Visit note: crop-spraying contractor, hilly vineyards and rice plots

The customer flies its own machines all season and pays for every repair. It wants a battery-powered spraying hexacopter for plots where a tractor can't go. We expect to build 300 a year.

What they need:
- It carries 16 litres of spray, delivers at least 3 l/min in total, and covers a 3 m swath from 2 m above the crop.
- It hovers for 7 minutes on one battery with the tank full, and can lift at least 1.8 times its full weight, because the slopes are gusty.
- It uses the packs and chargers they own: 44.4 V, 22 Ah, 6 kg, 116 x 173 mm and 237 mm high, with the leads at the top. Packs are changed between flights.
- It takes their standard flat-fan tips with a 15 mm flange.
- Two people lift it off the van, so it weighs no more than 30 kg with battery and empty tank.
- Packed for the road with its propellers on, it fits a space 1.2 m wide, 1.6 m long and 0.75 m high.
- The tank comes out for washing without tools.
- A broken arm or blade is changed at the field edge with hand tools, without cutting or soldering a lead.
- It works at up to 40 °C, in its own spray mist, and is rinsed every evening.

Price: they will pay about 9,000 euros without battery and charger. Above that they hire a helicopter.

Our side: a mid-sized farm-equipment maker with welding, machining, sheet metal, painting, printing and assembly in house. Regular suppliers do castings, forgings, extrusions, rubber, plastics, composites, springs and circuit boards.

---

The full machine sets the loads. I budget 22.5 kg with battery and empty tank, but the pieces as I lay them out add up to nearer 26 kg. So I size the lift for 42 kg at take-off, which is 7 kg a rotor. The gust reserve of 1.8 asks for 12.6 kg.

A 762 mm propeller lifts 7 kg with 2.8 N m, and 15 kg with 6.1 N m at 3,650 rpm. A direct-drive outrunner rated at 3.5 N m, with a peak of 7.6, covers both without a gearbox. Loaded hover draws about 120 A, so 80 % of the 22 Ah pack lasts 17.6 / 120 x 60 = 8.8 minutes.

**Six discs round a body that must stay reachable**

A regular hexagon whose discs clear each other by about 30 mm needs a radius of 790 mm. With rotors at both sides, its front discs come within 14 mm of the centre line and sweep over the nose. Turned by 30 degrees, it puts one rotor ahead of the nose and one behind the battery. I want nose, tank and battery all free from above, so I stretch the ring: long arms at the corners and short ones at the sides.

Neighbouring rotors on each side then stand 617 and 631 mm apart, and the discs overlap. Propellers of 590 mm would avoid that, but induced power grows as the disc shrinks: 120 x 762 / 590 = 155 A, or 6.8 minutes. That misses the target. I keep the large blades and set the arms at three heights, 61.5 mm apart, with the middle pair lowest and the rear pair highest. The tips rise 17.5 mm, which leaves a little over 40 mm between discs before the blades bend.

The tank drops through the frame from above. Slung underneath, it would have to come out between the legs, and its filler would need a neck through the frame. The liquid sits about 80 mm ahead of the middle and the battery 209 mm behind it. With a full tank the two nearly balance: 16 x 80 = 1,280 against 6 x 209 = 1,254 kg mm.

The frame is two 1.5 mm plates riveted to box rails 60 mm high. Carbon laminate would be lighter. At 9,000 euros I choose 7075 sheet, which the laser cuts along with the brackets, and I accept the mass.

The arms are bought carbon tubes, 40 x 37 mm. The same section in aluminium weighs 0.49 g/mm against 0.28, which adds 0.56 kg over 2.65 m of tube. At full thrust the front tube sees 147 N x 0.478 m = 70 N m where it leaves its socket. On a section modulus of 1,683 mm³ that is 42 MPa, against roughly 300 MPa in compression for woven carbon tube.

**Folds that don't rattle**

The arms must fold to fit the van. A milled 7075 knuckle turns between the cheeks of a milled root block on an 8 mm dowel. If the dowel took the whole 79 N m of the front arm, its two bushes, 32 mm apart at their centres, would carry 2.5 kN each. That is 26 MPa on 8 x 12 mm, and wrapped bushes bear about 140 MPa.

A sprung hook holds the arm open. On its own it would have play, so two polyurethane buffers press the arm against it with about 420 N. At 45 mm from the pin that gives 19 N m, and I expect 14 after they settle, against 7.6 from the motor. An index plunger backs up the hook, and holds the arm when folded. The rear arms fold first, then the middle, then the front.

Blades pivot at the hub and fold back by hand. At 3,600 a year they justify moulds in glass-filled nylon, one for each hand.

**Heat and current**

Each 80 A motor controller sits under its motor, so the phase leads stay short. It beds on the floor of the milled mount, whose fins stand in the downwash. I estimate 1.1 K/W.

The battery feeds a distribution board in the nose through two 16 mm² leads: 120 / 16 = 7.5 A/mm² in hover. They run in one side rail, and the compass post stands on the other side. Each arm has two power leads and a signal lead inside its tube, with two loose turns for folding. They end in bullets and a small plug, and the bullets pass the bushes of the frame.

**Liquid**

Six size-015 tips pass about 0.6 l/min each at 3 bar, or 3.6 l/min together. A bought diaphragm pump is rated at 5 l/min and 3.5 bar, though perhaps not both at once. The path is tank, hanging filter, flow meter, pump, manifold, then a 10 mm hose to an anti-drip valve and tip under each rotor.

The tank is rotomoulded HDPE. For 300 a year that tool is far cheaper than a blow mould, and the shape can follow the bay. It rests on rubber over the side rails, and a pin under a strap keeps it in. The pump hangs from the frame on sheet trusses, so the tank lifts out without it.

Price settles other processes too. Cap threads are cut on a lathe instead of paying for unscrewing cores. Brackets under the frame are bent sheet. The tees of the landing gear are moulded halves bolted round plain tubes: at 4,800 halves a year, the moulds pay.

**Building and mending**

The plates are riveted to the rails first, with the risers between them. Arms come complete from their own bench and bolt on with four M5 positions each. Landing gear, electronics, nose and radar follow, then pump, tank and battery, and the propellers last. To change an arm, the mechanic takes off the hood, unplugs three leads and a hose, and undoes the root bolts. Blades come out once the hub cover is off, which two M5 and four M4 screws hold, and they are replaced in matched pairs.

**Check against the brief**

- 16 litres: met, at a mark on the tank.
- Flow of 3 l/min: not shown yet. It is about 3.6 with 3 bar at the tips, and 3 needs 3 x (3 / 3.6)² = 2.1 bar; the pump's curve, less line losses, must show that. Swath of 3 m: to be tested.
- Hover of 7 minutes: met by calculation, 8.8 with a full tank.
- Lift of 1.8 times full weight: met for gusts of seconds, 6 x 15 / 42 = 2.1; the 6.1 N m that it takes is above the motor's rated 3.5.
- Their battery and tips: sizes met, 116 x 173 mm in 118 x 175 between the trims, and a 15 mm flange in a 15.3 mm cap. The buyer must still say which plug the packs and chargers have, and whether the packs give 450 A for seconds.
- 30 kg: met, 22.5 kg by budget and about 26 kg by the sum of pieces.
- Packed size: met, about 1.00 x 1.37 m and 0.635 m high, in 1.2 x 1.6 x 0.75 m.
- Tank out without tools: met. Drain it, unplug hose and lead, draw the pin.
- Field repair: blades to be tested: they change with hand tools, but a new pair needs shims picked beforehand, and can leave up to 8 + 20 + 20 = 48 g mm of imbalance until the rotor is trimmed in the workshop. A vibration run must show whether it may fly so. Arms are to be tested, since the bullets must also squeeze through the foam wall behind the nose.
- 40 °C, mist and rinsing: to be tested. Controllers are potted, and hood and hatch close on sponge.
- Price: not costed; parts and hours must be priced before release. Aluminium plates, the rotomoulded tank, lathe-cut caps and bent brackets serve it.

The weak spots are my own trade-offs. Overlapping discs cost some lift, but the overlaps are 6 % of the disc area, and 1 - 1.8 / 2.14 = 16 % is in hand. The middle blade tips pass only about 27 mm from the rear latches; this and the gap between discs have to be measured at full thrust. The filter hangs to 62 mm above the ground, so stubble can reach it; it needs a guard, which isn't in the model yet. The tank holds about 19.5 litres if someone ignores the mark, and hover then takes up to 150 A, which leaves 7.0 minutes and 90 / 45.5 = 2.0 times the weight. About half a litre stays behind when the machine pitches nose down. The strap is 4 mm thick: at 3 mm it would first yield at 290 N against 175 N for a full tank, which is a thin margin in a tumble, and the added millimetre raises that to 290 x (4/3)² = 516 N in bending. The spigot's weld, its pin and the nylon washer still have to be pulled to the same load. The pump frame's first mode, estimated at 79 Hz, clears the rotor's 61 Hz, but in loaded hover two blades at about 2,500 rpm pass 83 times a second, and about 65 with the tank empty. Each flight crosses the mode, so the trusses must be stiffened to lift it clear of 83 Hz, then shake-tested. Fusing of the arms is missed. A chafed arm lead could burn before the battery's fuse opens, so the power board needs a fuse in each arm's plus lead; its rating has to be tested, because it must protect the lead and yet ride through gusts without stopping a rotor. A broken arm can blow it, so it must also change without soldering, and the board has to be laid out anew to hold six.

The model below still has the unfused arms, the softer trusses and the unguarded filter. I won't release it for building until all three are put right, and until the spigot, pin and washer have passed their pull.

design.py (build123d, millimetres) builds the pieces and their assembly, and ends with product, the parts list, where each made piece names the folder of its shop programs. Its other words: bodies: what moves as one, the first standing still; joins: how the copies of a body hold; joints: a tree, each at 0 in the pose drawn; stops: copies that meet at the end of a range; springs: their two ends; cables: drawn only; order: each copy with the way it comes from, and how far; show: about six seconds of the product at work; bends: pressed aside as the other moves; yearly: how many are made in a year; spec: the ratings, loads, sizes and flows of such a product; drives: what moves each axis; tools: tool points with their payload; balances: it walks, flies, swims or balances. Part 1 of 5:

FILE: design.py
"""Six-rotor crop-spraying drone with folding arms, a drop-in tank and six nozzles. The nose points to -y."""

import math
from collections import defaultdict
from functools import cache

from build123d import *


# Frame: two plates riveted to box rails
PLATE_T = 1.5
LOWER_Z, RAIL_H, RAIL_W, RAIL_WALL = 409, 60, 20, 1.2
UPPER_Z = LOWER_Z + PLATE_T + RAIL_H
DECK_Z = UPPER_Z + PLATE_T
MID_Z = LOWER_Z + PLATE_T + RAIL_H / 2
RAIL_X, RAIL_FROM, RAIL_TO = 139, -336, 95
CROSS_Y, CROSS_L, CROSS_HOLES = (-264, 106), 250, (25, range(-80, 81, 32))
RIVET_HOLE = 4.1
SIDE_RIVETS, CROSS_RIVETS = (-322, -280, -230, -130, -28, 16, 48, 80), (-113, -99, 99, 113)
TANK_BAY = (124, -250, 92)  # half width, front, back
BATTERY_BAY = (60, 120.5, 297.5)
TRIM_WEB, BAY_TRIM, BAY_TRIM_Y, TANK_TRIM, TANK_TRIM_Y = 1, (5, 1), 232, (10, 2), (-214, 66)  # rubber channel on the edges of the bays: width and thickness of its upper leg
LOWER_TRIM_L, LOWER_TRIM_Y = 180, -45  # the same channel guides the belly of the tank through the lower plate
EDGE_X, TAIL_Y, UPPER_FRONT = 152, 312, -403
MAST_AT = (-164, -245)
RISER_WALL, LEG_RISER, RISER_HOLE, RISER_WEB, RISER_BOSS, ARM_BOLT_HOLE = 1.2, (50, 50), 25, 1.5, 9, 5.3
TAIL_POST, RAIL_BUSH = (76, 298), (1.5, 8, 1.2)  # the bush: flange, spigot, wall
LEAD_SLOT, LEAD_SLOT_Y, LEAD_BUSH = (26, 16), -7, (1.2, 1.5)  # the way down to a middle arm; wall and flange of its bush
DROP_AT, FLOOR_WAYS, GROMMETS = (144, 137), [(0, -356), (0, -468)], {14: (10, 18), 20: (15, 25), 25: (19, 30)}  # ways for the leads
SMALL_WAY, LARGE_WAY, DECK_WAY = GROMMETS
DRIVER_WAY = 12  # plugged holes in the deck, over the screws of the radar box
LOWER_WINDOWS = [(88, 259, 30, 54), (35, -468, 36, 56), (100, 214, 22, 24), (56, -310, 36, 48)]  # x, y, width, length
CLINCH_HOLE, NUT_HOLE, NUT_HEAD, NUT_FOLD = 5.4, 6, 1, 1.3  # M4 clinch nuts and rivet nuts

# Arms, right side: fold station x, y, height, heading, and length to the rotor
ARMS = {
    "front": (205, -398, MID_Z, -24, 540),
    "middle": (203, -10, LOWER_Z - RAIL_H / 2, 0, 388),
    "rear": (195, 203, DECK_Z + RAIL_H / 2, 51, 534),
}
# Each rotor: the heading of its blades, and its sense seen from above (1 is anticlockwise).
# The senses alternate round the ring, as the mixer of a six-rotor controller takes them
ROTORS = {
    ("front", 1): (232, -1), ("middle", 1): (97, 1), ("rear", 1): (336, -1),
    ("front", -1): (336, 1), ("middle", -1): (208, -1), ("rear", -1): (236, 1),
}
TUBE_D, TUBE_WALL, TUBE_FIT = 40, 1.5, 0.1
SOCKET_RIVET, CLAMP_RIVET, ARM_RIVET_GRIP = 48, -50, 4.3  # cross rivets clock the tube in the knuckle, and the motor mount on the tube

# Fold: x runs out along the arm from the pin
BLOCK_W, BLOCK_TAIL, BLOCK_NOSE, BLOCK_CORNER = 60, -53, 32, 8
FOLD_Y, FOLD_R, FOLD_PIN, FOLD_BUSH, FOLD_BUSH_L, FOLD_RANGE = 20, 10, 8, 10, 12, 90
REAR_STOW, MIDDLE_TOE = 52, 45  # folded, the rear pods lie side by side, and the middle blades point outward past the rear arms
LOCK_AT, LOCK_PIN, LOCK_TRAVEL, LOCK_THREAD, LOCK_HOLE = (22, 14), 4, 5, (8, 7.5), 4.2  # an index plunger locks the folded arm
OPEN_HOLE = 4.8  # on the open arm it stands free in a wider hole, as a second lock behind the latch
STOP_AT, STOP_PIN, STOP_GROOVE = (26, -10), (3, 10), (4, 2.3)  # in the rear folds a pin meets the end of a groove
PIN_PRESS = {FOLD_PIN: 0.02, STOP_PIN[0]: 0.02}  # holes for the m6 dowels are reamed this much smaller
JAW, JAW_PLAY = 44, 0.1
HEEL_GAP = 0.3  # the open arm can be pushed on by this much, so that the hook snaps in and lets go without load
HEEL_X = HEEL_GAP - FOLD_R
# Two buffers in the heel, each squeezed by 15 %, press the open arm against its hook with 420 N: 19 N m when new and 14 N m after they have set, against 7.6 N m from the motor
BUFFER, BUFFER_SEAT, BUFFERS = (7, 8), (8.2, 6.5), [(-24.75, z) for z in (-14.5, 14.5)]
BLOCK_POCKET, POCKET_FLOOR, POCKET_R, LEAD_WINDOW, LEAD_EDGE = (55, 47), -14, 6.5, (30, 34), 1
EYE_X, BLOCK_EYE = -34, (32, 26)
BLOCK_BOLTS = [(x, y) for x in (-46, -22) for y in (-18, 18)]
EAR_X = -13
CAP_SCREWS, CAP_H = [(14, -12), (14, 12)], 7
TONGUE_END, SOCKET_D, SOCKET_END, TUBE_SEAT = 33, 45, 62, 12
HEEL_Y, HEEL_POCKET, HEEL_DEPTH, FLANK_X, FLANK_POCKET, FLANK_DEPTH = -3, (31, 38), 22.5, 20.5, (19, 37), 7.5
PANEL_Z, PANEL, PANEL_DEPTH = 14.5, (19, 9), 6  # sunk above and below the latch
CATCH, CATCH_H, BADGE = (-27, -17), 22, (-48, -32, 30, 0.7)
LATCH_AT, LATCH_H, LATCH_PIN, LATCH_RANGE = (4, -26.5), 14, 4, 16.9
HOOK_R = math.dist(LATCH_AT, (CATCH[1], -BLOCK_W / 2))  # the face of the hook is an arc about its pin through the edge of the window, so that the load does not open it
HOOK_LEAN, HOOK_X, HOOK_THROAT = math.asin((LATCH_AT[1] + BLOCK_W / 2) / HOOK_R), LATCH_AT[0] - HOOK_R, 2.7
LATCH_PIN_PLAY = 0.03  # the wall beside the pin is thin, so it is bonded in, not pressed
CHANNEL, CHANNEL_FLOOR, CHANNEL_R = (-5, 36), -22, 3.2
LATCH_OUTLINE = [(-25, -37, 1), (31, -37, 1.5), (31, -30, 0), (8, -30, 2.6), (8, -22.7, 3.9), (0, -22.7, 3.9), (0, -30, 2.6),
                 (-11.5, -30, 0), (-11.5, -30 - HOOK_THROAT, 2.6), (CATCH[1] + HOOK_THROAT * math.tan(HOOK_LEAN), -30 - HOOK_THROAT, 2.6),
                 (HOOK_X, LATCH_AT[1] - HOOK_R * math.tan(HOOK_LEAN / 2), HOOK_R), (HOOK_X, -26, 0), (-19.5, -26, 0), (-25, -31.5, 1)]
SPRING_X, SPRING_D, SPRING_WIRE, SPRING_COILS, SPRING_FREE, SPRING_SEAT_D, SPRING_SEATS = 19, 7, 0.7, 5, 15.5, 8.5, (0.6, 3)
SPRING_FITTED = BLOCK_W / 2 + CHANNEL_FLOOR + sum(SPRING_SEATS)
COLLAR_AT = {"front": 205, "middle": 160, "rear": 165}
COLLAR_L, COLLAR_D, BAND_L, BAND_D, COLLAR_SCREW, COLLAR_LUG = 38, 46, 16, 49, -29, 4.5
HOSE_D, HANGER_DROP, HANGER_T, HANGER_TILT = 10, 22, 3, 12

# Pod: the origin is where the rotor axis crosses the arm axis
CLAMP_FROM, HEAD_X, HEAD_W, HEAD_Z = -92, (-28, 27), 46, (-39, 45)
CLAMP_TOP, TUBE_STOP, PINCH_LUG, PINCH_Z, PINCH_X = 25, -33, 6, -33, (-84, -64)
CLAMP_SECTION = [(11, CLAMP_TOP, 1), (22.2, 7, 22), (22.2, -9.2, 21), (PINCH_LUG, -25.4, 8.5), (PINCH_LUG, HEAD_Z[0], 1)]
NECK_FROM, NECK_Z = -56, -24  # the lug ends, and the clamp runs on as a slimmer neck
WINDOW_X, WINDOW_Z, WINDOW_R, MOUNT_BORE = 24, (-32, 40), 5.5, 36
END_WINDOWS = {28: (34, 17), -24: (34, 12)}  # height: width and length
CLAMP_SEAM = (1.4, 0.5)  # a groove round the clamp where the neck begins: width and depth
# The controller is bedded in thermal paste and screwed to the floor of the head, whose fins stand in the downwash under the pod: about 1.1 K/W
FIN_T, FIN_GAP, FIN_COUNT, FIN_Z = 1.5, 4, 3, (-51, -36)
FIN_GROOVES = [[end + way * (FIN_T + FIN_GAP / 2 + k * (FIN_T + FIN_GAP)) for k in range(FIN_COUNT)] for end, way in zip(HEAD_X, (1, -1))]
SHORT_FINS = [(row[-1] + row[-2]) / 2 for row in FIN_GROOVES]  # these two end at the ways for the driver
SLIT_W, SAW_D, SAW_END = 1.5, 63, (-62, -48)
WIRE_GROOVE = (-62, -36, 4, 3)  # from, to, width, depth
LIGHT_X, LIGHT, LIGHT_BOARD = -67, (34, 21, 4.5), (26, 14, 1)
LIGHT_PADS = [(-10, 2), (-10, -2)]  # lands for plus and minus on the face of the light board
LIGHT_WAY, LIGHT_LEAD_Z = -14, 2.3  # the leads come up between the end of the board and the lens, and run over the board at this height
LIGHT_LOOP = 7  # under the deep pod lens they arch over the board
POD_R, POD_FLAT, POD_WALL = 48, 44, 1.7
POD_PROFILE = [(42, 47), (POD_R, 33), (POD_R, -22), (40, -47), (0, -50)]
POD_NOSE = [(22, 28, 45, -47), (46, 24, 39, -41), (61, 18, 24, -23)]  # x, half width, top, bottom
POD_LENS = (32, 25, 35)  # height, width, depth
POD_BROW, POD_BROW_H = [(48, 0), (48.4, 9), (58.6, 9), (59, 0)], 0.6  # a raised panel above the lens, in plan
POD_VENT, POD_VENT_Z = (24, 2.5), -25.7
POD_GAP, POD_OUTLET = 2, [(30, 0), (29, 24.5, 3), (14, 33, 3)]  # air comes in round the motor, and leaves through the floor along the fins
POD_SCREWS, POD_SEAMS, POD_PANEL = (-16, -35.5), (12, -22), 15
ESC, LENS_LEAD = (36, 46, 26), (9.4, 6, 4)
STEM_SCREWS, STEM_FLANGE = [(0, -18), (0, 18)], (19, 46, 3)
ESC_SCREWS = [(0, 0), *STEM_SCREWS]  # the middle one clamps metal on metal

# Motor
FOOT_BOLTS = [(x, y) for x in (-15, 15) for y in (-15, 15)]
PILOT_D, PILOT_H, BASE_D, BASE_T, TOWER_D, TOWER_TOP, TOWER_LIP = 28, 2, 76, 6, 32, 76, 20
BASE_VENTS, BASE_RIM = (30, 13, 12), (26, 4)  # radius, diameter, count; the flange is thinner from this radius out
BEARING = (12, 24, 6)  # 6901
BEARING_PRESS, BEARING_SLIP = 0.02, 0.02  # the upper seat is N7
SHAFT_WASHER = (5.3, 15, 2)  # DIN 7349 M5: it spans from the end screw to the inner ring, and stays flat
WAVE_WASHER, WAVE_FREE = (19.6, 23.6, 0.3, 1.2), 2.1  # bore, outside, sheet, working height: 30 N on the lower bearing
BEARING_Z = (HEAD_Z[1] - PILOT_H + WAVE_WASHER[3], TOWER_TOP - 2 - BEARING[2])
STATOR_D, STATOR_Z, STATOR_H, SLOTS, POLES = 83, 57, 18, 36, 42
BELL_D, BELL_Z, BELL_TOP, RING_Z, RING_BORE = 92, 78, 86, 54, 88.4
BELL_VENTS = (30.5, 21, 6)  # radius, diameter, count
# Each rotor is balanced with its paired blades to grade G6.3 (8 g mm), by moving its three trim screws among six holes; one screw is worth 17 g mm
TRIM_R, TRIM_SCREW = 38, 3
BOSS_D, HUB_Z, SHAFT_SEAT, SHAFT_PRESS, SPIGOT_D, SHAFT_WAY = 36, 95, 15, 0.04, 19, 19
HUB_BOLTS = [(x, y) for x in (-12, 12) for y in (-7.5, 7.5)]

# Propeller
PROP_D, PIVOT_R, HUB_T, HUB_TOP_T, HUB_END, BUSH_D, POST_OD = 762, 32, 4, 3, 24, 8, 8
ROOT_R, ROOT_T, ROOT_LAND, BLADE_STOP = 14, 7.4, 14, 102  # folded either way, the neck meets a post of the hub
# Three disc springs in series go slack only if the stack is 0.75 short, and solid if it is 0.6 long; its parts stray by 0.48 at most.
# The shim is picked from DIN 988 in steps of 0.1 to suit the measured eye and washers, which leaves that travel for creep and swelling.
WASHER_T, SHIM_T, DISC, DISC_FREE, DISCS = 1.6, 0.5, (8.2, 16, 0.6, 0.8), 1.05, 3  # disc spring: bore, outside, sheet, working height
BUSH_L = ROOT_T + 2 * WASHER_T + SHIM_T + DISCS * DISC[3]
BLADE_Z = HUB_Z + HUB_T + WASHER_T + ROOT_T / 2
# Blade sections: distance from the pivot, leading edge, trailing edge, pitch angle, thickness, thickness at the edges, rise.
# With this rise the centrifugal pull cancels the moment of the lift, and no section bears more than 25 MPa at full thrust.
BLADE = [(-13, 5, -5, 0, 4, 3.8, 0), (-10, 9.8, -9.8, 0, 4.3, 3.8, 0), (-5, 13.1, -13.1, 0, 4.4, 3.8, 0), *[(x, ROOT_R, -ROOT_R, 0, 4.4, 3.8, 0) for x in (2, 9, 16)],
         (28, 15, -16.5, 7, 4.4, 3.2, 0.5), (42, 17, -27, 17, 4.4, 1.8, 2), (56, 19, -45, 22, 4.4, 1, 3.6), (66, 20, -50, 23, 4.3, 1, 4.4), (92, 21, -49, 22, 4.1, 1, 5.8), (130, 21, -44, 20, 3.8, 1, 7.2),
         (180, 19, -37, 17, 3.4, 1, 9), (230, 17, -30, 14.5, 2.9, 1, 11), (280, 14, -22, 12.5, 2.5, 1, 14), (322, 12, -16, 11, 2.1, 1, 16), (PROP_D / 2 - PIVOT_R, 7, -11, 10, 1.7, 1, 17.5)]
CAMBER = 0.04

# Nozzles
PORT_D, PORT_PITCH, PORT_L, PORT_DRILL = 9.73, 0.907, 8, 8.8  # G1/8
POST_D, PIPE_Z, OUTRIGGER, DROP_Z, STEM_Z = 27, -76, 58, -115, -74
PORT_Z, PORT_X = -62, -19
VALVE_L, NOZZLE_L = 41, 38
NOZZLE_PROFILE = [(9, 0), (9, -9), (11.5, -10), (12, -13), (13, -13), (15, -19), (16, -19), (17.5, -25), (17.5, -27), (20.5, -28), (20.5, -37), (19.5, -NOZZLE_L)]
PORT_RING, BOSS_RING = (10, 1.5), (22, 2.5)  # O-rings under the shoulders of the G1/8 and G1/2 threads: bore and cord

# Landing gear
SKID_X, SKID_Z, SKID_D, LEG_D, BRACE_D, GEAR_WALL = 250, 20, 25, 22, 20, 1
LEG_TOP_X, LEG_TOP_Y, LEG_SPLAY, BRACE_Z = 94, {-1: -352, 1: 150}, 70, 160
LEG_BOLTS = [(x, y) for x in (-19, 19) for y in (-19, 19)]
LEG_RUN = Vector(SKID_X - LEG_TOP_X, LEG_SPLAY, SKID_Z - LOWER_Z)
LEG_TILT = math.degrees(math.acos(-LEG_RUN.Z / LEG_RUN.length))
SOCKET_FLANGE, LEG_SOCKET_L, LEG_START, LEG_PIN, LEG_SOCKET_GRIP = (52, 4), 80, 14, 58, 28.6
TEE_WALL, TEE_GAP, TEE_HALF, TEE_BRANCH, TEE_PIN = 4, 0.3, 24, 58, 42
SKID_CAP, SKID_CAP_GRIP, SLEEVE, SLEEVE_Y = (40, 46), 40, (30, 27), (-151, -123)
RUBBER_BORE = SKID_D - 0.5
SKID_FROM = LEG_TOP_Y[-1] - LEG_SPLAY - TEE_HALF - SKID_CAP_GRIP
SKID_TO = LEG_TOP_Y[1] + LEG_SPLAY + TEE_HALF + SKID_CAP_GRIP
BLEED_X = {-1: -126, 1: 124}
AERIALS = {(-1, -1): (290, 1, 22), (1, 1): (270, -1, 0)}  # on which leg: height of the clip, up or down, lean

# Nose and hood: corners of their facets, inside the edge radius
NOSE_R, NOSE_WALL, NOSE_BACK, NOSE_FLOOR, NOSE_KNEE = 4, 2.5, -404, 384, 404
NOSE_PLAN = [(37, -556), (62, -531), (114, -468), (134, -404)]
NOSE_DRAFT = 0.0004  # share of the plan lost for each millimetre downward
SEAM = [(-560, 450), (NOSE_BACK, DECK_Z)]
SPINE = [(38, -517, 476), (42, -356, 519), (42, -319, 523), (62, -470, 466), (70, -318, 482)]
SHOULDERS = [(58, -470, 472), (66, -350, 489), (100, -345, 485), (92, -322, 483), (124, -335, 476)]
HATCH, HATCH_Y, HATCH_SCREWS = (50, 122), -425, (-52, 52)
HOOD_SEAMS = [(-402, 64), (-366, 104)]  # y, and how far out
HOOD_POSTS, HOOD_REAR, POST_L = (50, -510), (117, -392), 50
NOSE_SCREWS = [(side * x, y) for side in (-1, 1) for x, y in ((26, -515), (42, -424))]
SEAL_T, SEAL_SHUT, BULKHEAD_T, BULKHEAD_SQUEEZE = 1.5, 1, 5, 1.5  # sponge under hood and hatch, and a foam wall across the back of the nose
LANE_X, LANE_Y, LEAD_PITCH, LANES = 121, -432, 4.2, {"rear": MID_Z + 14.6, "front": MID_Z, "middle": MID_Z - 14.6}  # where the leads cross that wall
MAIN_X, MAIN_PITCH, MAST_WAY, BUNDLE_Z, AERIAL_WAY = 108, 8.2, (-110, 452), 446, (58, 396)
HOSE_Z = LOWER_Z - 10
TONGUE = [(34, -536), (70, -500), (70, UPPER_FRONT + 1)]
LAMP_AT, UNION_AT, SADDLE_AT = (0.42, 435), (0.86, 414), (0.8, 447)  # share of the cheek's length, height
SADDLE, SADDLE_SCREWS = (18, 8, 8), [(-5, 0), (5, 0)]
BOARD, BOARD_Y, BOARD_LIFT = (132, 66, 2), -468, 8
BOARD_SCREWS = [(x, y) for x in (-61, 61) for y in (-27, 4)]
SOCKET_X, SOCKET_Y = {"rear": 12, "front": 31, "middle": 50}, (12, 24.5)  # plus and minus
ARM_BULLET, MAIN_BULLET, SOCKET_HOLE = (6, 11), (8, 13), 5  # pin and sleeve; a bullet passes every bush and grommet of its arm beside the other two leads
SOCKET_PADS = {(station, side): [(side * x, y) for y in SOCKET_Y] for station, x in SOCKET_X.items() for side in (1, -1)}
BATTERY_PADS = [(8, -8), (-8, -8)]
BOARD_PLUGS = {"lamp left": (-51, -28), "front light": (-41, -28), "controller": (-27, -28), "sensors": (-9, -28), "radar": (7, -28), "pump": (20, -28), "lamp right": (51, -28)}

# Radar box
BOX, BOX_WALL, BOX_DRAFT, BOX_FRONT, BOX_TOP = (126, 84, 178), 1.8, 1, -455, 332
BOX_SCREWS = [(x, y) for x in (-13, 13) for y in (-392, -348)]
HANG_X, HANG_Y, HANG_W, SHEET_T, SHEET_R = 26, -370, 60, 1.5, 2
SKIN = SHEET_T / 2
HANG_SCREWS = [(x, HANG_Y + y) for x in (-38, 38) for y in (-18, 18)]

# Tank: corners of its facets, inside the edge radius
TANK_R, TANK_WALL, TANK_PARTING, TANK_FLOOR = 8, 2.6, 30, 197
HUMP = [(98, -301, 500), (100, -299, 490), (92, -294, 486), (139, -243, 492), (139, -243, 512), (134, -243, 482), (141, 30, 492), (141, 30, 546), (136, 30, 482),
        (139, 72, 492), (139, 72, 544), (134, 70, 482), (112, 96, 492), (112, 96, 540), (104, 90, 482), (118, -120, 556), (68, -108, 592), (62, -50, 602), (60, 30, 603), (54, 84, 594)]
RAMP = [(40, -299, 519), (46, -299, 496), (46, -142, 590), (60, -120, 570), (50, -90, 592), (60, -120, 520)]
STEP = [(28, -286, 529), (29, -252, 544.4), (29, -250, 530), (28, -286, 514)]
CHEEK = [(74, -298, 505), (96, -298, 505), (135, -243, 512), (112, -200, 553), (84, -206, 562), (74, -130, 587), (112, -110, 558), (66, -240, 500), (100, -140, 500), (72, -110, 560)]
# The moulding strays by 1 %: the rim of the funnel clears the bay by 2 to 2.5 all round, and the belly passes it with 4 a side and 6 or more at each end
FUNNEL = [(14, -244, 482), (115.5, -170, 482), (117.5, 30, 482), (14, 86, 482), (14, -237.6, 471), (109.2, -170, 471), (111.2, 30, 471), (14, 79.6, 471), (40, -44, 446), (42, 30, 444), (40, 45, 446)]
WAIST = [(44, -45, 462), (46, 30, 462), (44, 47, 462), (44, -45, 325), (46, 30, 325), (44, 47, 325)]
FLARES = [[(42, -44, waist), (42, -44, root), (42, -62, root)] for waist, root in ((428, 456), (366, 340))]
BELLY = [(80, -212, 223), (82, 30, 213), (80, 58, 218), (100, -205, 236), (102, 30, 235), (100, 62, 236), (80, -233, 238), (88, 76, 238),
         (100, -205, 322), (102, 30, 324), (100, 62, 322), (80, -233, 322), (88, 76, 322), (48, -62, 352), (50, 30, 354), (48, 46, 352)]
LOBE = [(92, -168, 226), (107, -146, 242), (107, -146, 276), (92, -168, 292), (109, 30, 240), (109, 30, 280), (92, 30, 222), (92, 30, 298), (92, 54, 231), (105, 54, 246), (105, 54, 276), (90, 62, 260)]
HAUNCH = [(94, -26, 236), (110, -8, 254), (110, -8, 316), (92, -26, 330), (111, 30, 252), (111, 30, 318), (92, 30, 232), (92, 30, 334), (109, 64, 256), (109, 64, 314), (96, 77, 250), (96, 77, 318)]
SUMP = [(x, y, TANK_FLOOR + TANK_R) for x, y in ((6, -62), (90, -62), (4, 30), (92, 30))]  # the floor falls to it from the front and the left
BAFFLE = [(68, -260), (66, -90), (50, -74)]  # a slot that parts the front of the belly against slosh
FULL_Z = 542  # a mark on the back shows 16 litres; the rest is air
FLANK_HOLLOW = [(143.5, -126, 466), (143.5, -82, 498), (143, -20, 514), (141.5, 130, 522), (141.5, 130, 460)]
FLANK_MOUTH = [(177, -162, 450), (177, -102, 526), (177, -24, 546), (177, 130, 554), (177, 130, 428)]
NOTCH = [(31, -176, 581), (33, -268, 581), (39, -168, 621), (41, -268, 621)]  # a hollow for the handle
FINGER_ROOM = [(2, -160, 567), (6, -174, 567), (7, -262, 567), (18, -149, 607), (22, -163, 607), (23, -262, 607)]
REAR_GRIP, GRIP_BLEND = [(38, 76, 562), (38, 76, 569), (41, 130, 559), (41, 130, 572)], 6  # a pocket for the other hand, so that the load hangs between the two
FILLER_AT, FILLER_TILT, FILLER_D, FILLER_THREAD, FILLER_CAP = (110, TANK_PARTING, 608), 20, 82, (3, 12), (96, 17)
VENT_AT, VENT_D, VENT_CAP = (0, TANK_PARTING, 628), 56, (66, 18)
HANDLE_AT, HANDLE = (0, -180, 573), (60, 12, 15)
FILTER_AT, FLOAT_AT, BOSS_HOLE = (72, 8), (26, 8), 25
STRAP_Y, STRAP_W, STRAP_T, STRAP_R = -48, 25, 4, 4
# A pin through a spigot, under the strap, keeps the tank in. The floor may lie 3 higher, or 5 lower when it is full: the gap and a sponge ring take that up
STRAP_GAP, STRAP_EYE, STRAP_BLEND = 6, (24, 50), 6  # the strap keeps its section round the hole, and first yields at 516 N
SPONGE, SPONGE_FREE, PIN_WASHER = (24, 37, 11), 16, (13, 37, 3)  # bore, outside, fitted height
SPIGOT_X, SPIGOT, SPIGOT_FLANGE, PIN_COLLAR = 66, (12, 38), (26, 3), 6.4
SPIGOT_PIN = (5, -SPIGOT_FLANGE[1] - STRAP_GAP - STRAP_T - SPONGE[2] - PIN_WASHER[2] - PIN_COLLAR / 2)

# Pump: its plate hangs from the frame on two trusses and a V, whose first mode of 79 Hz lies above rotors (61 Hz) and pump (50 Hz)
PUMP_PLATE_Z, PLATE_LIP = 200.5, (60, 12)  # the lip: half width and height
TRUSS_T, TRUSS_R, TRUSS_X, TRUSS_FLANGE = 2, 2, 78, 16
TRUSS_NUT, TRUSS_SCREW_X, TRUSS_SCREWS_Y = (67.5, -261), 70, (-291, -251)
TRUSS_FOOT, TRUSS_TABS = (-314, -232), [(-368.5, -354.5), (-267, -251)]  # from and to along y
TRUSS_WEB = [(-314, 214), (-364, 394), (-368.5, 399), (-368.5, 401), (-354.5, 401), (-354.5, 394), (-304.5, 218, 1.5), (-263, 396), (-267, 403), (-267, 404), (-251, 404), (-251, 214, 4), (-232, 214, 3)]  # y, z
TRUSS_WINDOW = [(-296, 214, 3), (-260, 214, 3), (-260, 368, 1.5)]
VEE_Y, VEE_FOOT, VEE_TAB, VEE_SCREW_X = -253, 24, (59, 73), 16
VEE_WEB, VEE_CROTCH = [(VEE_FOOT, 213, 3), (9, 213, 3), (69.5, 395), (73, 400), (73, 402), (59, 402), (59, 395)], (0, 216, 1.5)  # x, z
MOUNT, MOUNT_SLEEVE, MOUNT_SQUEEZE, MOUNT_WASHER = (12, 15, 3), (4.2, 6), 0.3, (4.3, 16, 1.2)  # rubber mounts at the pump's feet: hole, outside, fitted flange
PUMP_Z = PUMP_PLATE_Z - MOUNT[2]
TRAY, TRAY_Y, TRAY_WALL = (168, 170, 60), -235, 1.8
TRAY_SCREWS = [(x, TRAY_Y + y) for y in (-68, -4, 68) for x in (-TRUSS_SCREW_X, TRUSS_SCREW_X)]
PUMP, PUMP_AT, PUMP_FEET = (123, 76, 52), (0, -270), [(x, y) for x in (-44, 8) for y in (-31, 31)]
PUMP_OUTLET, PUMP_INLET, METER_L, PUMP_LEAD_AT = (42, 10), 42, 52, (-26, -236)  # pump and flow meter lie in the tray
METER_AT = (PUMP_AT[0] + PUMP_OUTLET[0], PUMP_AT[1] + PUMP_INLET + METER_L / 2)
MANIFOLD, MANIFOLD_Y, GALLERY_X, SIDE_PORTS = (56, 66, 20), -294, 13, {"bleed": -23, "middle": -1, "rear": 23}
INLET_Y, MANIFOLD_SCREWS, PORT_LEAD = 24, [(-23, -12), (23, -12)], 10.2

# Battery
BATTERY, BATTERY_Z = (116, 173, 237), 260
BATTERY_Y = (BATTERY_BAY[1] + BATTERY_BAY[2]) / 2
CRADLE_W, CRADLE_POST, CRADLE_SCREWS = 46, 60, [(x, BATTERY_Y + y) for x in (-76, 76) for y in (-13, 13)]
WEBBING, BUCKLE = (25, 1.2), (49, 31, 8)
BELT_SCREWS, PLUG_AT = [(-78, BATTERY_Y), (78, BATTERY_Y)], (96, 250)

UP = (Align.CENTER, Align.CENTER, Align.MIN)
CUT = Mode.SUBTRACT


def outline(corners, plane=Plane.XY):
    """A face through corners (x, y) or (x, y, radius)."""
    with BuildSketch(plane, mode=Mode.PRIVATE) as sketch:
        Polygon(*[c[:2] for c in corners])
        if sketch.face().normal_at().Z < 0:
            add(-sketch.face(), mode=Mode.REPLACE)
        for x, y, *radius in corners:
            if radius and radius[0]:
                fillet(sketch.vertices().sort_by_distance((x, y, 0))[0], radius[0])
    return sketch.sketch


def both_sides(half):
    """The corners of a symmetric outline from those of its right half."""
    return [*half, *[(-x, *rest) for x, *rest in reversed(half)]]


def spin(profile, mode=Mode.ADD, at=Location()):
    """Revolves a profile of (radius, z) about z."""
    revolve(at * outline(profile, Plane.XZ), Axis(at), mode=mode)


def rod(start, end, d, end_d=None, mode=Mode.ADD):
    """A cylinder or cone between two points."""
    way = Vector(end) - Vector(start)
    with Locations(Plane(start, z_dir=way)):
        if end_d is None:
            Cylinder(d / 2, way.length, align=UP, mode=mode)
        else:
            Cone(d / 2, end_d / 2, way.length, align=UP, mode=mode)


def slab(x, y, z, mode=Mode.ADD):
    """A box between pairs of limits."""
    with Locations((sum(x) / 2, sum(y) / 2, sum(z) / 2)):
        Box(abs(x[1] - x[0]), abs(y[1] - y[0]), abs(z[1] - z[0]), mode=mode)


def drill(spots, d, z, mode=CUT):
    """Upright holes, or pins, between two heights."""
    with Locations(*[(x, y, min(z)) for x, y in spots]):
        Cylinder(d / 2, abs(z[1] - z[0]), align=UP, mode=mode)


def bore(holes):
    """Holes at any angle: each is a frame on the face with z outward, a diameter and a depth."""
    for at, d, depth in holes:
        spin([(0, 1), (d / 2, 1), (d / 2, -depth), (0, -depth - 0.3 * d)], CUT, at)


def tap_ports(ports):
    """Holes with a G1/8 thread: each is a point, the way in, and the depths of tap and drill."""
    for at, way, tapped, depth in ports:
        spin([(0, 0), (PORT_D / 2, 0), (PORT_D / 2, tapped), (PORT_DRILL / 2, tapped), (PORT_DRILL / 2, depth), (0, depth + 0.3 * PORT_DRILL)], CUT, facing(at, way))


def facing(at, way):
    return Plane(at, z_dir=way).location


def pad(size, corner, plane, depth, taper=0, mode=Mode.ADD):
    """A rounded rectangle on a plane, extruded with draft."""
    (w, h), less = size, abs(depth) * math.tan(math.radians(taper))
    ends = [outline([(x * (w / 2 - k), y * (h / 2 - k), max(corner - k, 0.3)) for x, y in ((1, -1), (1, 1), (-1, 1), (-1, -1))], plane.offset(z)) for z, k in ((0, 0), (depth, less))]
    if taper:
        loft(ends, ruled=True, mode=mode)
    else:
        extrude(ends[0], depth, dir=plane.z_dir, mode=mode)


def facets(corners, radius, mirrored=True, gap=None):
    """The convex body round the corners, less an upright slot, with its edges rounded by the radius."""
    with BuildPart(mode=Mode.PRIVATE) as body:
        ConvexPolyhedron(both_sides(corners) if mirrored else corners)
        if gap:
            extrude(outline(both_sides(gap)), DECK_Z, mode=CUT)
        if radius:
            offset(amount=radius, kind=Kind.ARC)
    return body.part


def strip(path, width, thickness=SHEET_T, radius=SHEET_R):
    """A bent strip: its centre line (x, z) is thickened and extruded along y."""
    points = [Vector(*p) for p in path]
    ways = [(b - a).normalized() for a, b in zip(points, points[1:])]
    corners = {side: [] for side in SIDES}
    for point, before, after in zip(points, ways[:1] + ways, ways + ways[-1:]):
        for side in SIDES:
            at, turn = point + Vector(0, 0, side).cross(before + after) * thickness / 2 / (1 + before.dot(after)), before.cross(after).Z * side
            corners[side].append((at.X, at.Y, turn and radius + thickness * (turn < 0)))
    extrude(outline(corners[1] + corners[-1][::-1], Plane.XZ), width / 2, both=True)


def flange(x, y, way, height, thickness, radius):
    """A flange between limits of x, bent up from a sheet that lies on z = 0; its outside stands at y, and looks along y times way."""
    root, inside = y - way * (radius + thickness + 1), y - way * thickness
    section = [(root, 0), (y, 0, radius + thickness), (y, height), (inside, height), (inside, thickness, radius), (root, thickness)]
    extrude(outline(section, Plane.YZ.offset(min(x))), abs(x[1] - x[0]), dir=(1, 0, 0))


def slot(size, plane, depth, mode=Mode.ADD):
    """A slot with round ends, along the x of a plane."""
    with BuildSketch(plane, mode=Mode.PRIVATE) as section:
        SlotOverall(*size)
    extrude(section.sketch, depth, mode=mode)


def level(x, y, z):
    return Plane((x, y, z))


def arm_frame(station, side):
    """The fold station of an arm, x outward and z up; side is 1 on the right and -1 on the left."""
    x, y, z, heading, _ = ARMS[station]
    return Pos(side * x, y, z) * Rot(0, 0, heading if side > 0 else 180 - heading)


def leg_seat(side, end):
    """The middle of a leg's flange under the lower plate, x the way that the leg leans."""
    return Pos(side * LEG_TOP_X, LEG_TOP_Y[end], LOWER_Z) * Rot(0, 0, math.degrees(math.atan2(end * LEG_RUN.Y, side * LEG_RUN.X)))


def spot(frame, x=0, y=0, z=0):
    """A point of a frame, in the frame's surroundings."""
    return (frame * Pos(x, y, z)).position


def plan(frame, spots):
    return [tuple(spot(frame, x, y))[:2] for x, y in spots]


SIDES = (1, -1)
CORNERS = [(side, end) for end in (-1, 1) for side in SIDES]


# Frame

def plate_blank(front):
    """The outline that both plates share, from their own front corners back, with the tank bay and the battery bay."""
    half = BLOCK_W / 2
    ear = lambda station, y: plan(arm_frame(station, 1), [(BLOCK_TAIL, -y), (EAR_X, -y), (EAR_X, y), (BLOCK_TAIL, y)])
    a, b, c = ear("front", half), ear("middle", half), ear("rear", half)
    right = [*front, a[0], (*a[1], 3), (*a[2], 3), (EDGE_X + 12, RAIL_FROM, 10), (EDGE_X, RAIL_FROM + 30, 20), (EDGE_X, b[0][1] - 24, 10), (*b[1], 3), (*b[2], 3), (EDGE_X, b[3][1] + 24, 10),
             (EDGE_X, 76, 10), (c[0][0] - 4, c[0][1] - 24, 10), (*c[1], 3), (*c[2], 3), (122, 212, 20), (112, TAIL_Y - 28, 16), (80, TAIL_Y, 16)]
    extrude(outline(both_sides(right)), PLATE_T)
    w, y0, y1 = TANK_BAY
    extrude(outline(both_sides([(w - 26, y0, 8), (w, y0 + 32, 8), (w, y1 - 20, 8), (w - 20, y1, 8)])), PLATE_T, mode=CUT)
    pad((2 * BATTERY_BAY[0], BATTERY_BAY[2] - BATTERY_BAY[1]), 5, level(0, BATTERY_Y, 0), PLATE_T, mode=CUT)


def plate_holes():
    """The holes that both plates share."""
    through = (0, PLATE_T)
    drill([(side * RAIL_X, y) for side in SIDES for y in SIDE_RIVETS] + [(x, y) for y in CROSS_Y for x in CROSS_RIVETS], RIVET_HOLE, through)
    drill([p for station in ARMS for side in SIDES for p in plan(arm_frame(station, side), BLOCK_BOLTS)], ARM_BOLT_HOLE, through)
    drill([p for corner in CORNERS for p in plan(leg_seat(*corner), LEG_BOLTS)] + both_sides([TAIL_POST]), 4.5, through)
    drill(both_sides([(LEG_TOP_X, LEG_TOP_Y[1])]), 30, through)


BOARD_POSTS = [(x, BOARD_Y + y) for x, y in BOARD_SCREWS]
MANIFOLD_NUTS = [(x, MANIFOLD_Y + y) for x, y in MANIFOLD_SCREWS]
LOWER_NUTS = NOSE_SCREWS + MANIFOLD_NUTS + CRADLE_SCREWS
UPPER_NUTS = both_sides([HOOD_REAR]) + BELT_SCREWS


@cache
def make_lower_plate():
    with BuildPart() as plate:
        plate_blank([(*corner, 4) for corner in TONGUE])
        plate_holes()
        through = (0, PLATE_T)
        drill(LOWER_NUTS, CLINCH_HOLE, through)
        drill(BOARD_POSTS, 3.4, through)
        drill(both_sides([HOOD_POSTS]) + HANG_SCREWS, 4.5, through)
        drill(both_sides([(LEG_TOP_X, LEG_TOP_Y[-1])]), 30, through)
        drill(both_sides([(RAIL_X, STRAP_Y), TRUSS_NUT]), NUT_HOLE, through)
        for side in SIDES:
            slot(LEAD_SLOT, Plane((side * RAIL_X, LEAD_SLOT_Y, 0), (0, 1, 0), (0, 0, 1)), PLATE_T, CUT)
        drill(FLOOR_WAYS, LARGE_WAY, through)
        for x, y, *size in LOWER_WINDOWS:
            for side in SIDES:
                pad(size, 8, level(side * x, y, 0), PLATE_T, mode=CUT)
    return plate.part


@cache
def make_upper_plate():
    with BuildPart() as plate:
        plate_blank([(126, UPPER_FRONT)])
        drill([MAST_AT], 30, (0, PLATE_T), Mode.ADD)
        plate_holes()
        through = (0, PLATE_T)
        drill(UPPER_NUTS, CLINCH_HOLE, through)
        drill(both_sides([DROP_AT]), DECK_WAY, through)
        drill([MAST_AT], 8.5, through)
        drill(HANG_SCREWS, DRIVER_WAY, through)
        drill([PLUG_AT], 26.5, through)
        for side, (x, y, *size) in ((-1, LOWER_WINDOWS[0]), (-1, LOWER_WINDOWS[2]), (1, LOWER_WINDOWS[2])):
            pad(size, 8, level(side * x, y, 0), PLATE_T, mode=CUT)
    return plate.part


def box_tube(w, h, wall, length):
    with BuildSketch(mode=Mode.PRIVATE) as section:
        RectangleRounded(w, h, 2 * wall)
        RectangleRounded(w - 2 * wall, h - 2 * wall, wall, mode=CUT)
    extrude(section.sketch, length / 2, both=True)


RAIL_MIDDLE = (RAIL_FROM + RAIL_TO) / 2
SIDE_RAIL_HOLES = [*[(y, RIVET_HOLE) for y in SIDE_RIVETS], (STRAP_Y, NUT_HOLE)]
RAIL_SLOT = (0, RAIL_H / 2, LEAD_SLOT_Y - RAIL_MIDDLE)
CROSS_NUTS = [(TRUSS_NUT[1] - CROSS_Y[0], -RAIL_H / 2, side * TRUSS_NUT[0]) for side in SIDES]


@cache
def make_side_rail():
    """Along z, with its height along y."""
    with BuildPart() as rail:
        box_tube(RAIL_W, RAIL_H, RAIL_WALL, RAIL_TO - RAIL_FROM)
        for y, d in SIDE_RAIL_HOLES:
            rod((0, -RAIL_H, y - RAIL_MIDDLE), (0, RAIL_H, y - RAIL_MIDDLE), d, mode=CUT)
        slot(LEAD_SLOT, Plane(RAIL_SLOT, (0, 0, 1), (0, -1, 0)), RAIL_W / 2, CUT)
    return rail.part


@cache
def make_rail_bush():
    """Lines the sawn end of a side rail, where the leads pass"""
    flange, spigot, wall = RAIL_BUSH
    w, h = RAIL_W - 2 * RAIL_WALL - 0.2, RAIL_H - 2 * RAIL_WALL - 0.2
    with BuildPart() as bush:
        pad((RAIL_W, RAIL_H - 0.4), 2.4, Plane.XY, flange, 2)
        pad((w, h), 1.5, Plane.XY, -spigot, 1)
        pad((w - 2 * wall, h - 2 * wall), 1, level(0, 0, flange), -flange - spigot, 1, CUT)
    return bush.part


@cache
def make_cross_rail():
    with BuildPart() as rail:
        box_tube(RAIL_W, RAIL_H, RAIL_WALL, CROSS_L)
        for x in CROSS_RIVETS:
            rod((0, -RAIL_H, x), (0, RAIL_H, x), RIVET_HOLE, mode=CUT)
        for x in CROSS_HOLES[1]:
            rod((-RAIL_W, 0, x), (RAIL_W, 0, x), CROSS_HOLES[0], mode=CUT)
        for x, y, z in CROSS_NUTS:
            rod((x, y, z), (x, 0, z), NUT_HOLE, mode=CUT)
    return rail.part


@cache
def riser_section():
    """Four bosses, which carry the preload of the arm's bolts from plate to plate, and the webs between them."""
    spots = [(x - EYE_X, y) for x, y in BLOCK_BOLTS]
    w, h = (2 * half for half in max(spots))
    with BuildSketch(mode=Mode.PRIVATE) as section:
        Rectangle(w + RISER_WEB, h + RISER_WEB)
        Rectangle(w - RISER_WEB, h - RISER_WEB, mode=CUT)
        with Locations(*spots):
            Circle(RISER_BOSS / 2)
            Circle(ARM_BOLT_HOLE / 2, mode=CUT)
    return section.sketch


@cache
def make_arm_riser():
    with BuildPart() as riser:
        extrude(riser_section(), RAIL_H / 2, both=True)
    return riser.part


@cache
def make_leg_riser():
    with BuildPart() as riser:
        box_tube(*LEG_RISER, RISER_WALL, RAIL_H)
        for way in (Vector(RAIL_H, 0, 0), Vector(0, RAIL_H, 0)):
            rod(-way, way, RISER_HOLE, mode=CUT)
    return riser.part


# Nose

def nose_ring(z, share=1):
    """The plan of the nose at a height; it shrinks toward the floor for draft."""
    k = share * (1 - (DECK_Z - z) * NOSE_DRAFT)
    return [(x * k, NOSE_BACK + (y - NOSE_BACK) * k, z) for x, y in NOSE_PLAN]


def nose_face(index, share, z, side=1):
    """A plane on the outside of the nose: 0 is the front and 2 the cheek; x lies level and z points out."""
    a, b = [Vector(p) for p in (both_sides(nose_ring(z))[index - 1], nose_ring(z)[index])]
    rise = Vector(nose_ring(z + 10)[index]) - b
    out = (b - a).cross(rise).normalized()
    at = a + (b - a) * share + out * NOSE_R
    out = Vector(side * out.X, out.Y, out.Z)
    return Plane((side * at.X, at.Y, at.Z), x_dir=Vector(0, 0, 1).cross(out), z_dir=out)


def under_seam(lift=0):
    """All that lies below the joint between nose and hood, or a little above it."""
    (y0, z0), (y1, z1) = [(y, z + lift) for y, z in SEAM]
    with BuildPart(mode=Mode.PRIVATE) as below:
        extrude(outline([(y0 - 60, z0 - 60 * (z1 - z0) / (y1 - y0)), (y1, z1), (y1 + 200, z1), (y1 + 200, 300), (y0 - 60, 300)], Plane.YZ), 250, both=True)
    return below.part


@cache
def nose_skin(inset=0):
    rings = [*nose_ring(DECK_Z + 10), *nose_ring(NOSE_KNEE), *nose_ring(NOSE_FLOOR + NOSE_R, 0.84)]
    return facets(rings + [(x, y + 40, z) for x, y, z in rings if y == NOSE_BACK], NOSE_R - inset)


BADGE_PLANE = nose_face(0, 0.5, 428)
NOSE_HOLES = [(BADGE_PLANE.location * Pos(LIGHT_WAY, 0), 4, 5), *[(nose_face(2, *at, side).location, d, 5) for side in SIDES for at, d in ((LAMP_AT, 8.5), (UNION_AT, 16.5))],
              *[(nose_face(2, *SADDLE_AT, side).location * Pos(*at), 3.2, 5) for side in SIDES for at in SADDLE_SCREWS]]


@cache
def make_nose(drilled=True):
    with BuildPart() as nose:
        add(nose_skin())
        add(nose_skin(NOSE_WALL), mode=CUT)
        add(under_seam(), mode=Mode.INTERSECT)
        slab((-200, 200), (NOSE_BACK, 0), (300, 500), CUT)
        with BuildPart(mode=CUT):  # seams down the corners
            for side in SIDES:
                with Locations(Plane(nose_face(2, 0.06, NOSE_KNEE, side).origin, x_dir=nose_face(2, 0, NOSE_KNEE, side).x_dir, z_dir=(0, 0, 1))):
                    Box(1.4, 8, 140)
            add(nose_skin(0.6), mode=CUT)
        for x, y in NOSE_SCREWS:  # wells up to the lower plate
            rod((x, y, NOSE_FLOOR + 1), (x, y, LOWER_Z), 14, 13)
            rod((x, y, NOSE_FLOOR - 1), (x, y, LOWER_Z - NOSE_WALL), 10, 9, CUT)
        drill(NOSE_SCREWS, 4.5, (LOWER_Z - 4, LOWER_Z))
        pad((54, 34), 3, BADGE_PLANE.offset(-1), 3, 8)  # the frame round the front light
        pad((46, 27), 2, BADGE_PLANE.offset(2), -2, 8, CUT)
        bore(NOSE_HOLES * drilled)
    return nose.part


@cache
def hood_skin(inset=0):
    apex = Vector(0, NOSE_BACK, 3000)
    skirt = lambda corners, drop: [tuple(apex + (Vector(p) - apex) * (1 + drop / 2500)) for p in corners]
    seam = lambda y: min(SEAM[0][1] + (y - SEAM[0][0]) * (SEAM[1][1] - SEAM[0][1]) / (SEAM[1][0] - SEAM[0][0]), DECK_Z)
    rim = [nose_ring(seam(y) + 2)[k] for k, (_, y) in enumerate(NOSE_PLAN)]
    cheeks = [(rim[1][0] - 4, rim[1][1] + 4, rim[1][2]), *rim[2:], *SHOULDERS]
    ridge = [*rim[:2], *SPINE]
    with BuildPart(mode=Mode.PRIVATE) as skin:
        add(facets(ridge + skirt([*rim[:2], *SPINE[3:]], 40), NOSE_R - inset))
        add(facets(cheeks + skirt([*cheeks[:3], *SHOULDERS[3:]], 36), NOSE_R - inset))
    return skin.part

def hatch_plane():
    """The top of the hood's ridge, at the middle of the hatch."""
    (_, y0, z0), (_, y1, z1) = SPINE[:2]
    out = Vector(0, z0 - z1, y1 - y0).normalized()
    return Plane(Vector(0, HATCH_Y, z0 + (HATCH_Y - y0) * (z1 - z0) / (y1 - y0)) + out * NOSE_R, x_dir=(1, 0, 0), z_dir=out)


HOOD_HOLES = [(hatch_plane().location * Pos(0, y, -NOSE_WALL), 2.3, 10) for y in HATCH_SCREWS]
HOOD_BOSSES = [(at.position - Vector(0, -1, 1), at.position - Vector(0, -1, 9)) for at, _, _ in HOOD_HOLES]
HOOD_WELLS = [(*at, z) for z, spots in ((LOWER_Z + PLATE_T + POST_L, both_sides([HOOD_POSTS])), (DECK_Z, both_sides([HOOD_REAR]))) for at in spots]


@cache
def make_hood(drilled=True):
    top = hatch_plane()
    with BuildPart() as hood:
        add(hood_skin())
        add(hood_skin(NOSE_WALL), mode=CUT)
        add(under_seam(SEAL_SHUT), mode=CUT)
        with BuildPart(mode=CUT):  # seams across the flanks, and along the shoulders
            for side in SIDES:
                for y, reach in HOOD_SEAMS:
                    slab((side * 49, side * reach), (y - 0.8, y + 0.8), (DECK_Z + 12, 540))
                slab((side * 83.2, side * 84.8), (-396, -350), (DECK_Z + 7, 540))
            add(hood_skin(0.7), mode=CUT)
        with BuildPart():  # wells down to the posts and the upper plate
            for x, y, z in HOOD_WELLS:
                rod((x, y, z), (x, y, z + 30), 12.6, 14)
            add(hood_skin(1), mode=Mode.INTERSECT)
        for x, y, z in HOOD_WELLS:
            rod((x, y, z + 2), (x, y, z + 30), 8.6, 10, CUT)
            drill([(x, y)], 4.5, (z, z + 3))
        pad((HATCH[0] + 8, HATCH[1] + 8), 7, top.offset(-1), -4, 22)  # the ledge that the hatch lies on
        for root, tip in HOOD_BOSSES:
            rod(root, tip, 7.4, 7)
        pad((HATCH[0] + 0.6, HATCH[1] + 0.6), 4, top, -NOSE_WALL, 20, CUT)
        extrude(outline([(x * (HATCH[0] / 2 - 6), y * (HATCH[1] / 2 - 16), 4) for x, y in ((1, -1), (1, 1), (-1, 1), (-1, -1))], top), 10, dir=(0, 0, 1), both=True, mode=CUT)
        bore(HOOD_HOLES * drilled)
    return hood.part


@cache
def make_hatch():
    with BuildPart() as hatch:
        pad(HATCH, 3.7, Plane.XY, -NOSE_WALL, 20)
        pad((36, 10), 2, level(0, -22, 0), 1.8, 20)  # finger ridge
        for y, length in ((-38, 18), (1, 18), (21, 16), (38, 12)):  # sunk panels, with ribs between them
            pad((34, length), 2, level(0, y, 0), -0.6, 20, CUT)
        drill([(0, y) for y in HATCH_SCREWS], 3.2, (-NOSE_WALL, 0))
    return hatch.part


@cache
def make_hatch_seal():
    with BuildPart() as seal:
        pad((HATCH[0] - 2, HATCH[1] - 2), 3, Plane.XY, SEAL_T)
        pad((HATCH[0] - 10, HATCH[1] - 10), 2, Plane.XY, SEAL_T, mode=CUT)
    return seal.part


@cache
def make_hood_seal():
    """A sponge strip, stuck all round the rim of the hood."""
    with BuildPart() as seal:
        add(hood_skin())
        add(hood_skin(NOSE_WALL), mode=CUT)
        add(under_seam(SEAL_SHUT), mode=Mode.INTERSECT)
        add(under_seam(SEAL_SHUT - SEAL_T), mode=CUT)
    return seal.part


LEAD_D, SIGNAL_D, MAIN_D, PHASE_D, WIRE_D, TWIN_D = 4.5, 3, 8, 7, 2, 1.3
BULKHEAD_WAYS = [*[((side * LANE_X, z), 2 * LEAD_PITCH, LEAD_D) for side in SIDES for z in LANES.values()], ((MAIN_X, MID_Z), MAIN_PITCH, MAIN_D), (MAST_WAY, 0, SIGNAL_D), ((0, BUNDLE_Z), 0, 12.5),
                 *[(at, 0, HOSE_D) for at in both_sides([(GALLERY_X, HOSE_Z)])], *[(at, 0, SIGNAL_D) for at in both_sides([AERIAL_WAY])]]  # place, length, width


@cache
def make_bulkhead():
    """Closed-cell foam; y is the height. It slips over the tongue of the lower plate, grips the leads in its holes, and the nose squeezes it all round."""
    grow = NOSE_R - NOSE_WALL + BULKHEAD_SQUEEZE - 1  # the nose narrows by 2 mm over the wall's thickness
    edge = [(nose_ring(z, share)[-1][0] + grow, at) for z, share, at in ((NOSE_FLOOR + NOSE_R, 0.84, NOSE_FLOOR + NOSE_WALL - BULKHEAD_SQUEEZE), (NOSE_KNEE, 1, NOSE_KNEE - 1), (DECK_Z, 1, DECK_Z))]
    with BuildPart() as wall:
        extrude(outline(both_sides(edge)), BULKHEAD_T)
        slab((-TONGUE[-1][0], TONGUE[-1][0]), (LOWER_Z, LOWER_Z + 0.6 * BULKHEAD_T), (0, BULKHEAD_T), CUT)  # the sealant that bonds it fills this slot
        with BuildSketch():
            for at, length, width in BULKHEAD_WAYS:
                with Locations(at):
                    SlotCenterToCenter(length, width, rotation=90) if length else Circle(width / 2)
        extrude(amount=BULKHEAD_T, mode=CUT)
    return wall.part


# Radar box: z points from the open back to the grille, and y up

def box_skin(inset=0):
    w, h, depth = BOX
    grow = depth * math.tan(math.radians(BOX_DRAFT))
    with BuildPart(mode=Mode.PRIVATE) as skin:
        pad((w + 2 * grow - 2 * inset, h + 2 * grow - 2 * inset), 11 - inset, level(0, 0, -depth), depth - inset, BOX_DRAFT)
        fillet(skin.faces().sort_by(Axis.Z)[-1].edges(), 5 - inset)
    return skin.part


BOX_AT = Pos(0, BOX_FRONT, BOX_TOP) * Rot(90 - BOX_DRAFT, 0, 0) * Pos(0, -BOX[1] / 2, 0)  # tipped so that its roof lies level
LID_Y = BOX_FRONT + BOX[2] - 6
LID_SCREWS = [(x, LID_Y - 12) for x in (-40, 40)]
BOX_HOLES = [(BOX_AT.inverse() * Pos(x, y, BOX_TOP), 4.5, 4) for x, y in BOX_SCREWS + LID_SCREWS]
GRILLE = [(x, -27 + 6 * k) for x in (-23, 23) for k in range(10)]


def box_side(side):
    tip = math.radians(BOX_DRAFT)
    return Plane((side * (BOX[0] / 2 + 96 * math.tan(tip)), 0, -96), x_dir=(-math.sin(tip), 0, side * math.cos(tip)), z_dir=(side * math.cos(tip), 0, math.sin(tip)))


@cache
def make_radar_box(drilled=True):
    with BuildPart() as box:
        add(box_skin())
        add(box_skin(BOX_WALL), mode=CUT)
        pad((100, 68), 3, Plane.XY, -0.7, 10, CUT)
        with BuildSketch():
            with Locations(*GRILLE):
                SlotOverall(38, 2.6)
            with Locations(*[(-54, y) for x, y in GRILLE if x < 0]):
                SlotOverall(4.5, 2.6)
        extrude(amount=-BOX_WALL, mode=CUT)
        drill([(x, y) for x in (-54, 54) for y in (-33, 33)], 4, (-0.7, 0))  # dimples in the corners
        for side in SIDES:  # a sunk, louvred panel in each flank, between two rows of short slots and two seams
            pad((118, 60), 4, box_side(side), -0.7, 10, CUT)
            for end in SIDES:
                pad((1.4, 58), 0.5, box_side(side).shift_origin(box_side(side).from_local_coords((end * 72, 0, 0))), -0.5, 10, CUT)
            with BuildSketch(box_side(side)):
                with GridLocations(36, 12, 3, 4):
                    SlotOverall(28, 3.5)
                with GridLocations(131, 13, 2, 4):
                    SlotOverall(9, 3, rotation=90)
            extrude(amount=-BOX_WALL - 1, mode=CUT)
        bore(BOX_HOLES * drilled)
    return box.part


RADAR_BRACKET = [(4, BOX_TOP + SKIN), (HANG_X, BOX_TOP + SKIN), (HANG_X, LOWER_Z - SKIN), (HANG_X + 22, LOWER_Z - SKIN)]
LID_PATH = [(-20, -SKIN), (0, -SKIN), (0, -BOX[1] - 0.5)]
LID_W, LID_GROMMET, REGULATOR_SCREWS = BOX[0] - 16, (-34, -30), [(12, -40), (40, -40)]


@cache
def make_radar_bracket():
    with BuildPart() as bracket:
        strip(RADAR_BRACKET, HANG_W)
        for spots, d in ((HANG_SCREWS, CLINCH_HOLE), (BOX_SCREWS, 4.5)):
            drill([(x, y - HANG_Y) for x, y in spots], d, (BOX_TOP, LOWER_Z))
    return bracket.part


@cache
def make_radar_lid():
    """x points to the tail; the flange lies under the roof of the box"""
    with BuildPart() as lid:
        strip(LID_PATH, LID_W)
        drill([(y - LID_Y, x) for x, y in LID_SCREWS], CLINCH_HOLE, (-SHEET_T, 0))
        for (y, z), d in [(LID_GROMMET, SMALL_WAY), *[(at, 3.4) for at in REGULATOR_SCREWS]]:
            rod((-2, y, z), (2, y, z), d, mode=CUT)
    return lid.part


# Tank

FILLER = Pos(*FILLER_AT) * Rot(0, FILLER_TILT, 0)
RING_WALL, RING_FLANGE, RING_PLAY, NECK_RIM, NECK_BLEND, CAP_WALL, CAP_SKIRT, CAP_STOCK, VENT_HOLE = 5, 3, 0.5, 7, 2.5, 3, 2.9, 1.9, 6
NECKS = [(at * Pos(0, 0, -RING_FLANGE), d - 2 * RING_WALL) for at, d in ((FILLER, FILLER_D), (Pos(*VENT_AT), VENT_D))]
HANDLE_SCREWS = [(x, HANDLE_AT[1]) for x in (-25, 25)]


def flank_hollow(side, inset=0):
    return facets([(side * x, y, z) for x, y, z in FLANK_HOLLOW + FLANK_MOUTH], inset, mirrored=False)


@cache
def tank_skin(inset=0):
    radius = TANK_R - inset
    with BuildPart(mode=Mode.PRIVATE) as skin:
        add(facets(both_sides(BELLY) + SUMP, radius, mirrored=False, gap=BAFFLE))
        for corners in (HAUNCH, WAIST, FUNNEL, HUMP, RAMP, STEP, *FLARES):
            add(facets(corners, radius))
        for corners in (LOBE, CHEEK):
            for side in SIDES:
                add(facets([(side * x, y, z) for x, y, z in corners], radius, mirrored=False))
        for corners in (NOTCH, FINGER_ROOM, REAR_GRIP):
            add(facets(corners, TANK_R + inset), mode=CUT)
        mouth = next(wire for face in skin.faces() for wire in face.inner_wires() if wire.bounding_box().min.Y > REAR_GRIP[0][1])
        fillet(mouth.edges(), GRIP_BLEND - inset)
        for side in SIDES:
            add(flank_hollow(side, inset), mode=CUT)
        if not inset:
            pad((60, 3), 1, Plane((0, max(y for _, y, _ in HUMP) + TANK_R - 1.5, FULL_Z), (1, 0, 0), (0, 1, 0)), 2, 10)
        for at, d in NECKS:
            spin([(0, -inset), (d / 2 - inset, -inset, 4 - inset), (d / 2 - inset, -45), (0, -45)], at=at)
            on_neck = lambda p: abs(math.hypot(p.X, p.Y) - d / 2 + inset) < 0.01 and -45 < p.Z < -6
            fillet(skin.edges().filter_by(lambda e: all(on_neck(Plane(at).to_local_coords(e @ t)) for t in (0, 0.5, 1))), NECK_BLEND + inset)
    return skin.part


@cache
def make_tank():
    with BuildPart() as tank:
        add(tank_skin())
        add(tank_skin(TANK_WALL), mode=CUT)
        for at, d in NECKS:
            with Locations(at):
                Cylinder(d / 2 - NECK_RIM, 10, mode=CUT)
        drill([FILTER_AT, FLOAT_AT], BOSS_HOLE, (TANK_FLOOR - 1, TANK_FLOOR + 6))
        drill(HANDLE_SCREWS, 6, (HANDLE_AT[2] - 6, HANDLE_AT[2] + 1))
    return tank.part


def ring_profile(d):
    """Outside, then inside, from the top down. A pilot centres the cap before its thread takes, so that it does not cross."""
    mouth, sleeve, length = d / 2 - RING_WALL - NECK_RIM, d / 2 - RING_WALL + RING_PLAY, FILLER_THREAD[1]
    return [(d / 2 - 2.4, 0), (d / 2 - 1.9, -1.5), (d / 2, -1.8), (d / 2, -length)], [(mouth, 0), (mouth, -RING_FLANGE), (sleeve, -RING_FLANGE), (sleeve, -length)]


@cache
def make_neck_ring(d):
    """Carries the coarse thread of a cap. Its flange is spin-welded on the top of the neck, so that the neck's diameter may stray."""
    outside, inside = ring_profile(d)
    with BuildPart() as ring:
        spin(outside + inside[::-1])
    return ring.part


@cache
def make_tank_spigot():
    """Spin-welded under the floor, which stays unpierced."""
    (d, length), (flange, thick), (pin, z) = SPIGOT, SPIGOT_FLANGE, SPIGOT_PIN
    with BuildPart() as spigot:
        spin([(0, 0), (flange / 2, 0), (flange / 2, -thick), (d / 2, -thick), (d / 2, 3 - length), (d / 2 - 3, -length), (0, -length)])
        rod((-d, 0, z), (d, 0, z), pin + 0.2, mode=CUT)
    return spigot.part


def screw_cap(size, neck, flutes, stock):
    """A cap whose ceiling lies on z = 0, with ribs for the hand; its thread is drawn plain, and moulded with stock."""
    (d, height), wall = size, CAP_WALL
    spin([(0, wall), (neck / 2 + CAP_SKIRT, wall, 2), (neck / 2 + CAP_SKIRT + 0.3, wall - height), (neck / 2 - 0.92 * stock, wall - height), (neck / 2 - stock, 0), (neck / 2 - 6, 0), (neck / 2 - 6.5, 0.8), (0, 0.8)])
    for k in range(flutes):
        pad(((d - neck) / 2 - 1.5, 3.4), 0.6, Plane(Rot(0, 0, 360 * k / flutes) * Pos((d + neck) / 4 + 0.75, 0, wall - height)), height - 3, 1)


@cache
def make_filler_cap(stock=0):
    with BuildPart() as cap:
        screw_cap(FILLER_CAP, FILLER_D, 12, stock)
        spin([(31, 2), (31.5, 5.5), (33.5, 5.5), (34, 2)])  # raised ring
        for turn in range(0, 360, 90):
            pad((10, 2.6), 1, Plane(Rot(0, 0, turn + 45) * Pos(37.5, 0, 2)), 5, 3)
    return cap.part


@cache
def make_vent_cap(stock=0):
    with BuildPart() as cap:
        screw_cap(VENT_CAP, VENT_D, 8, stock)
        drill([(0, 0)], VENT_HOLE, (0, CAP_WALL))
    return cap.part
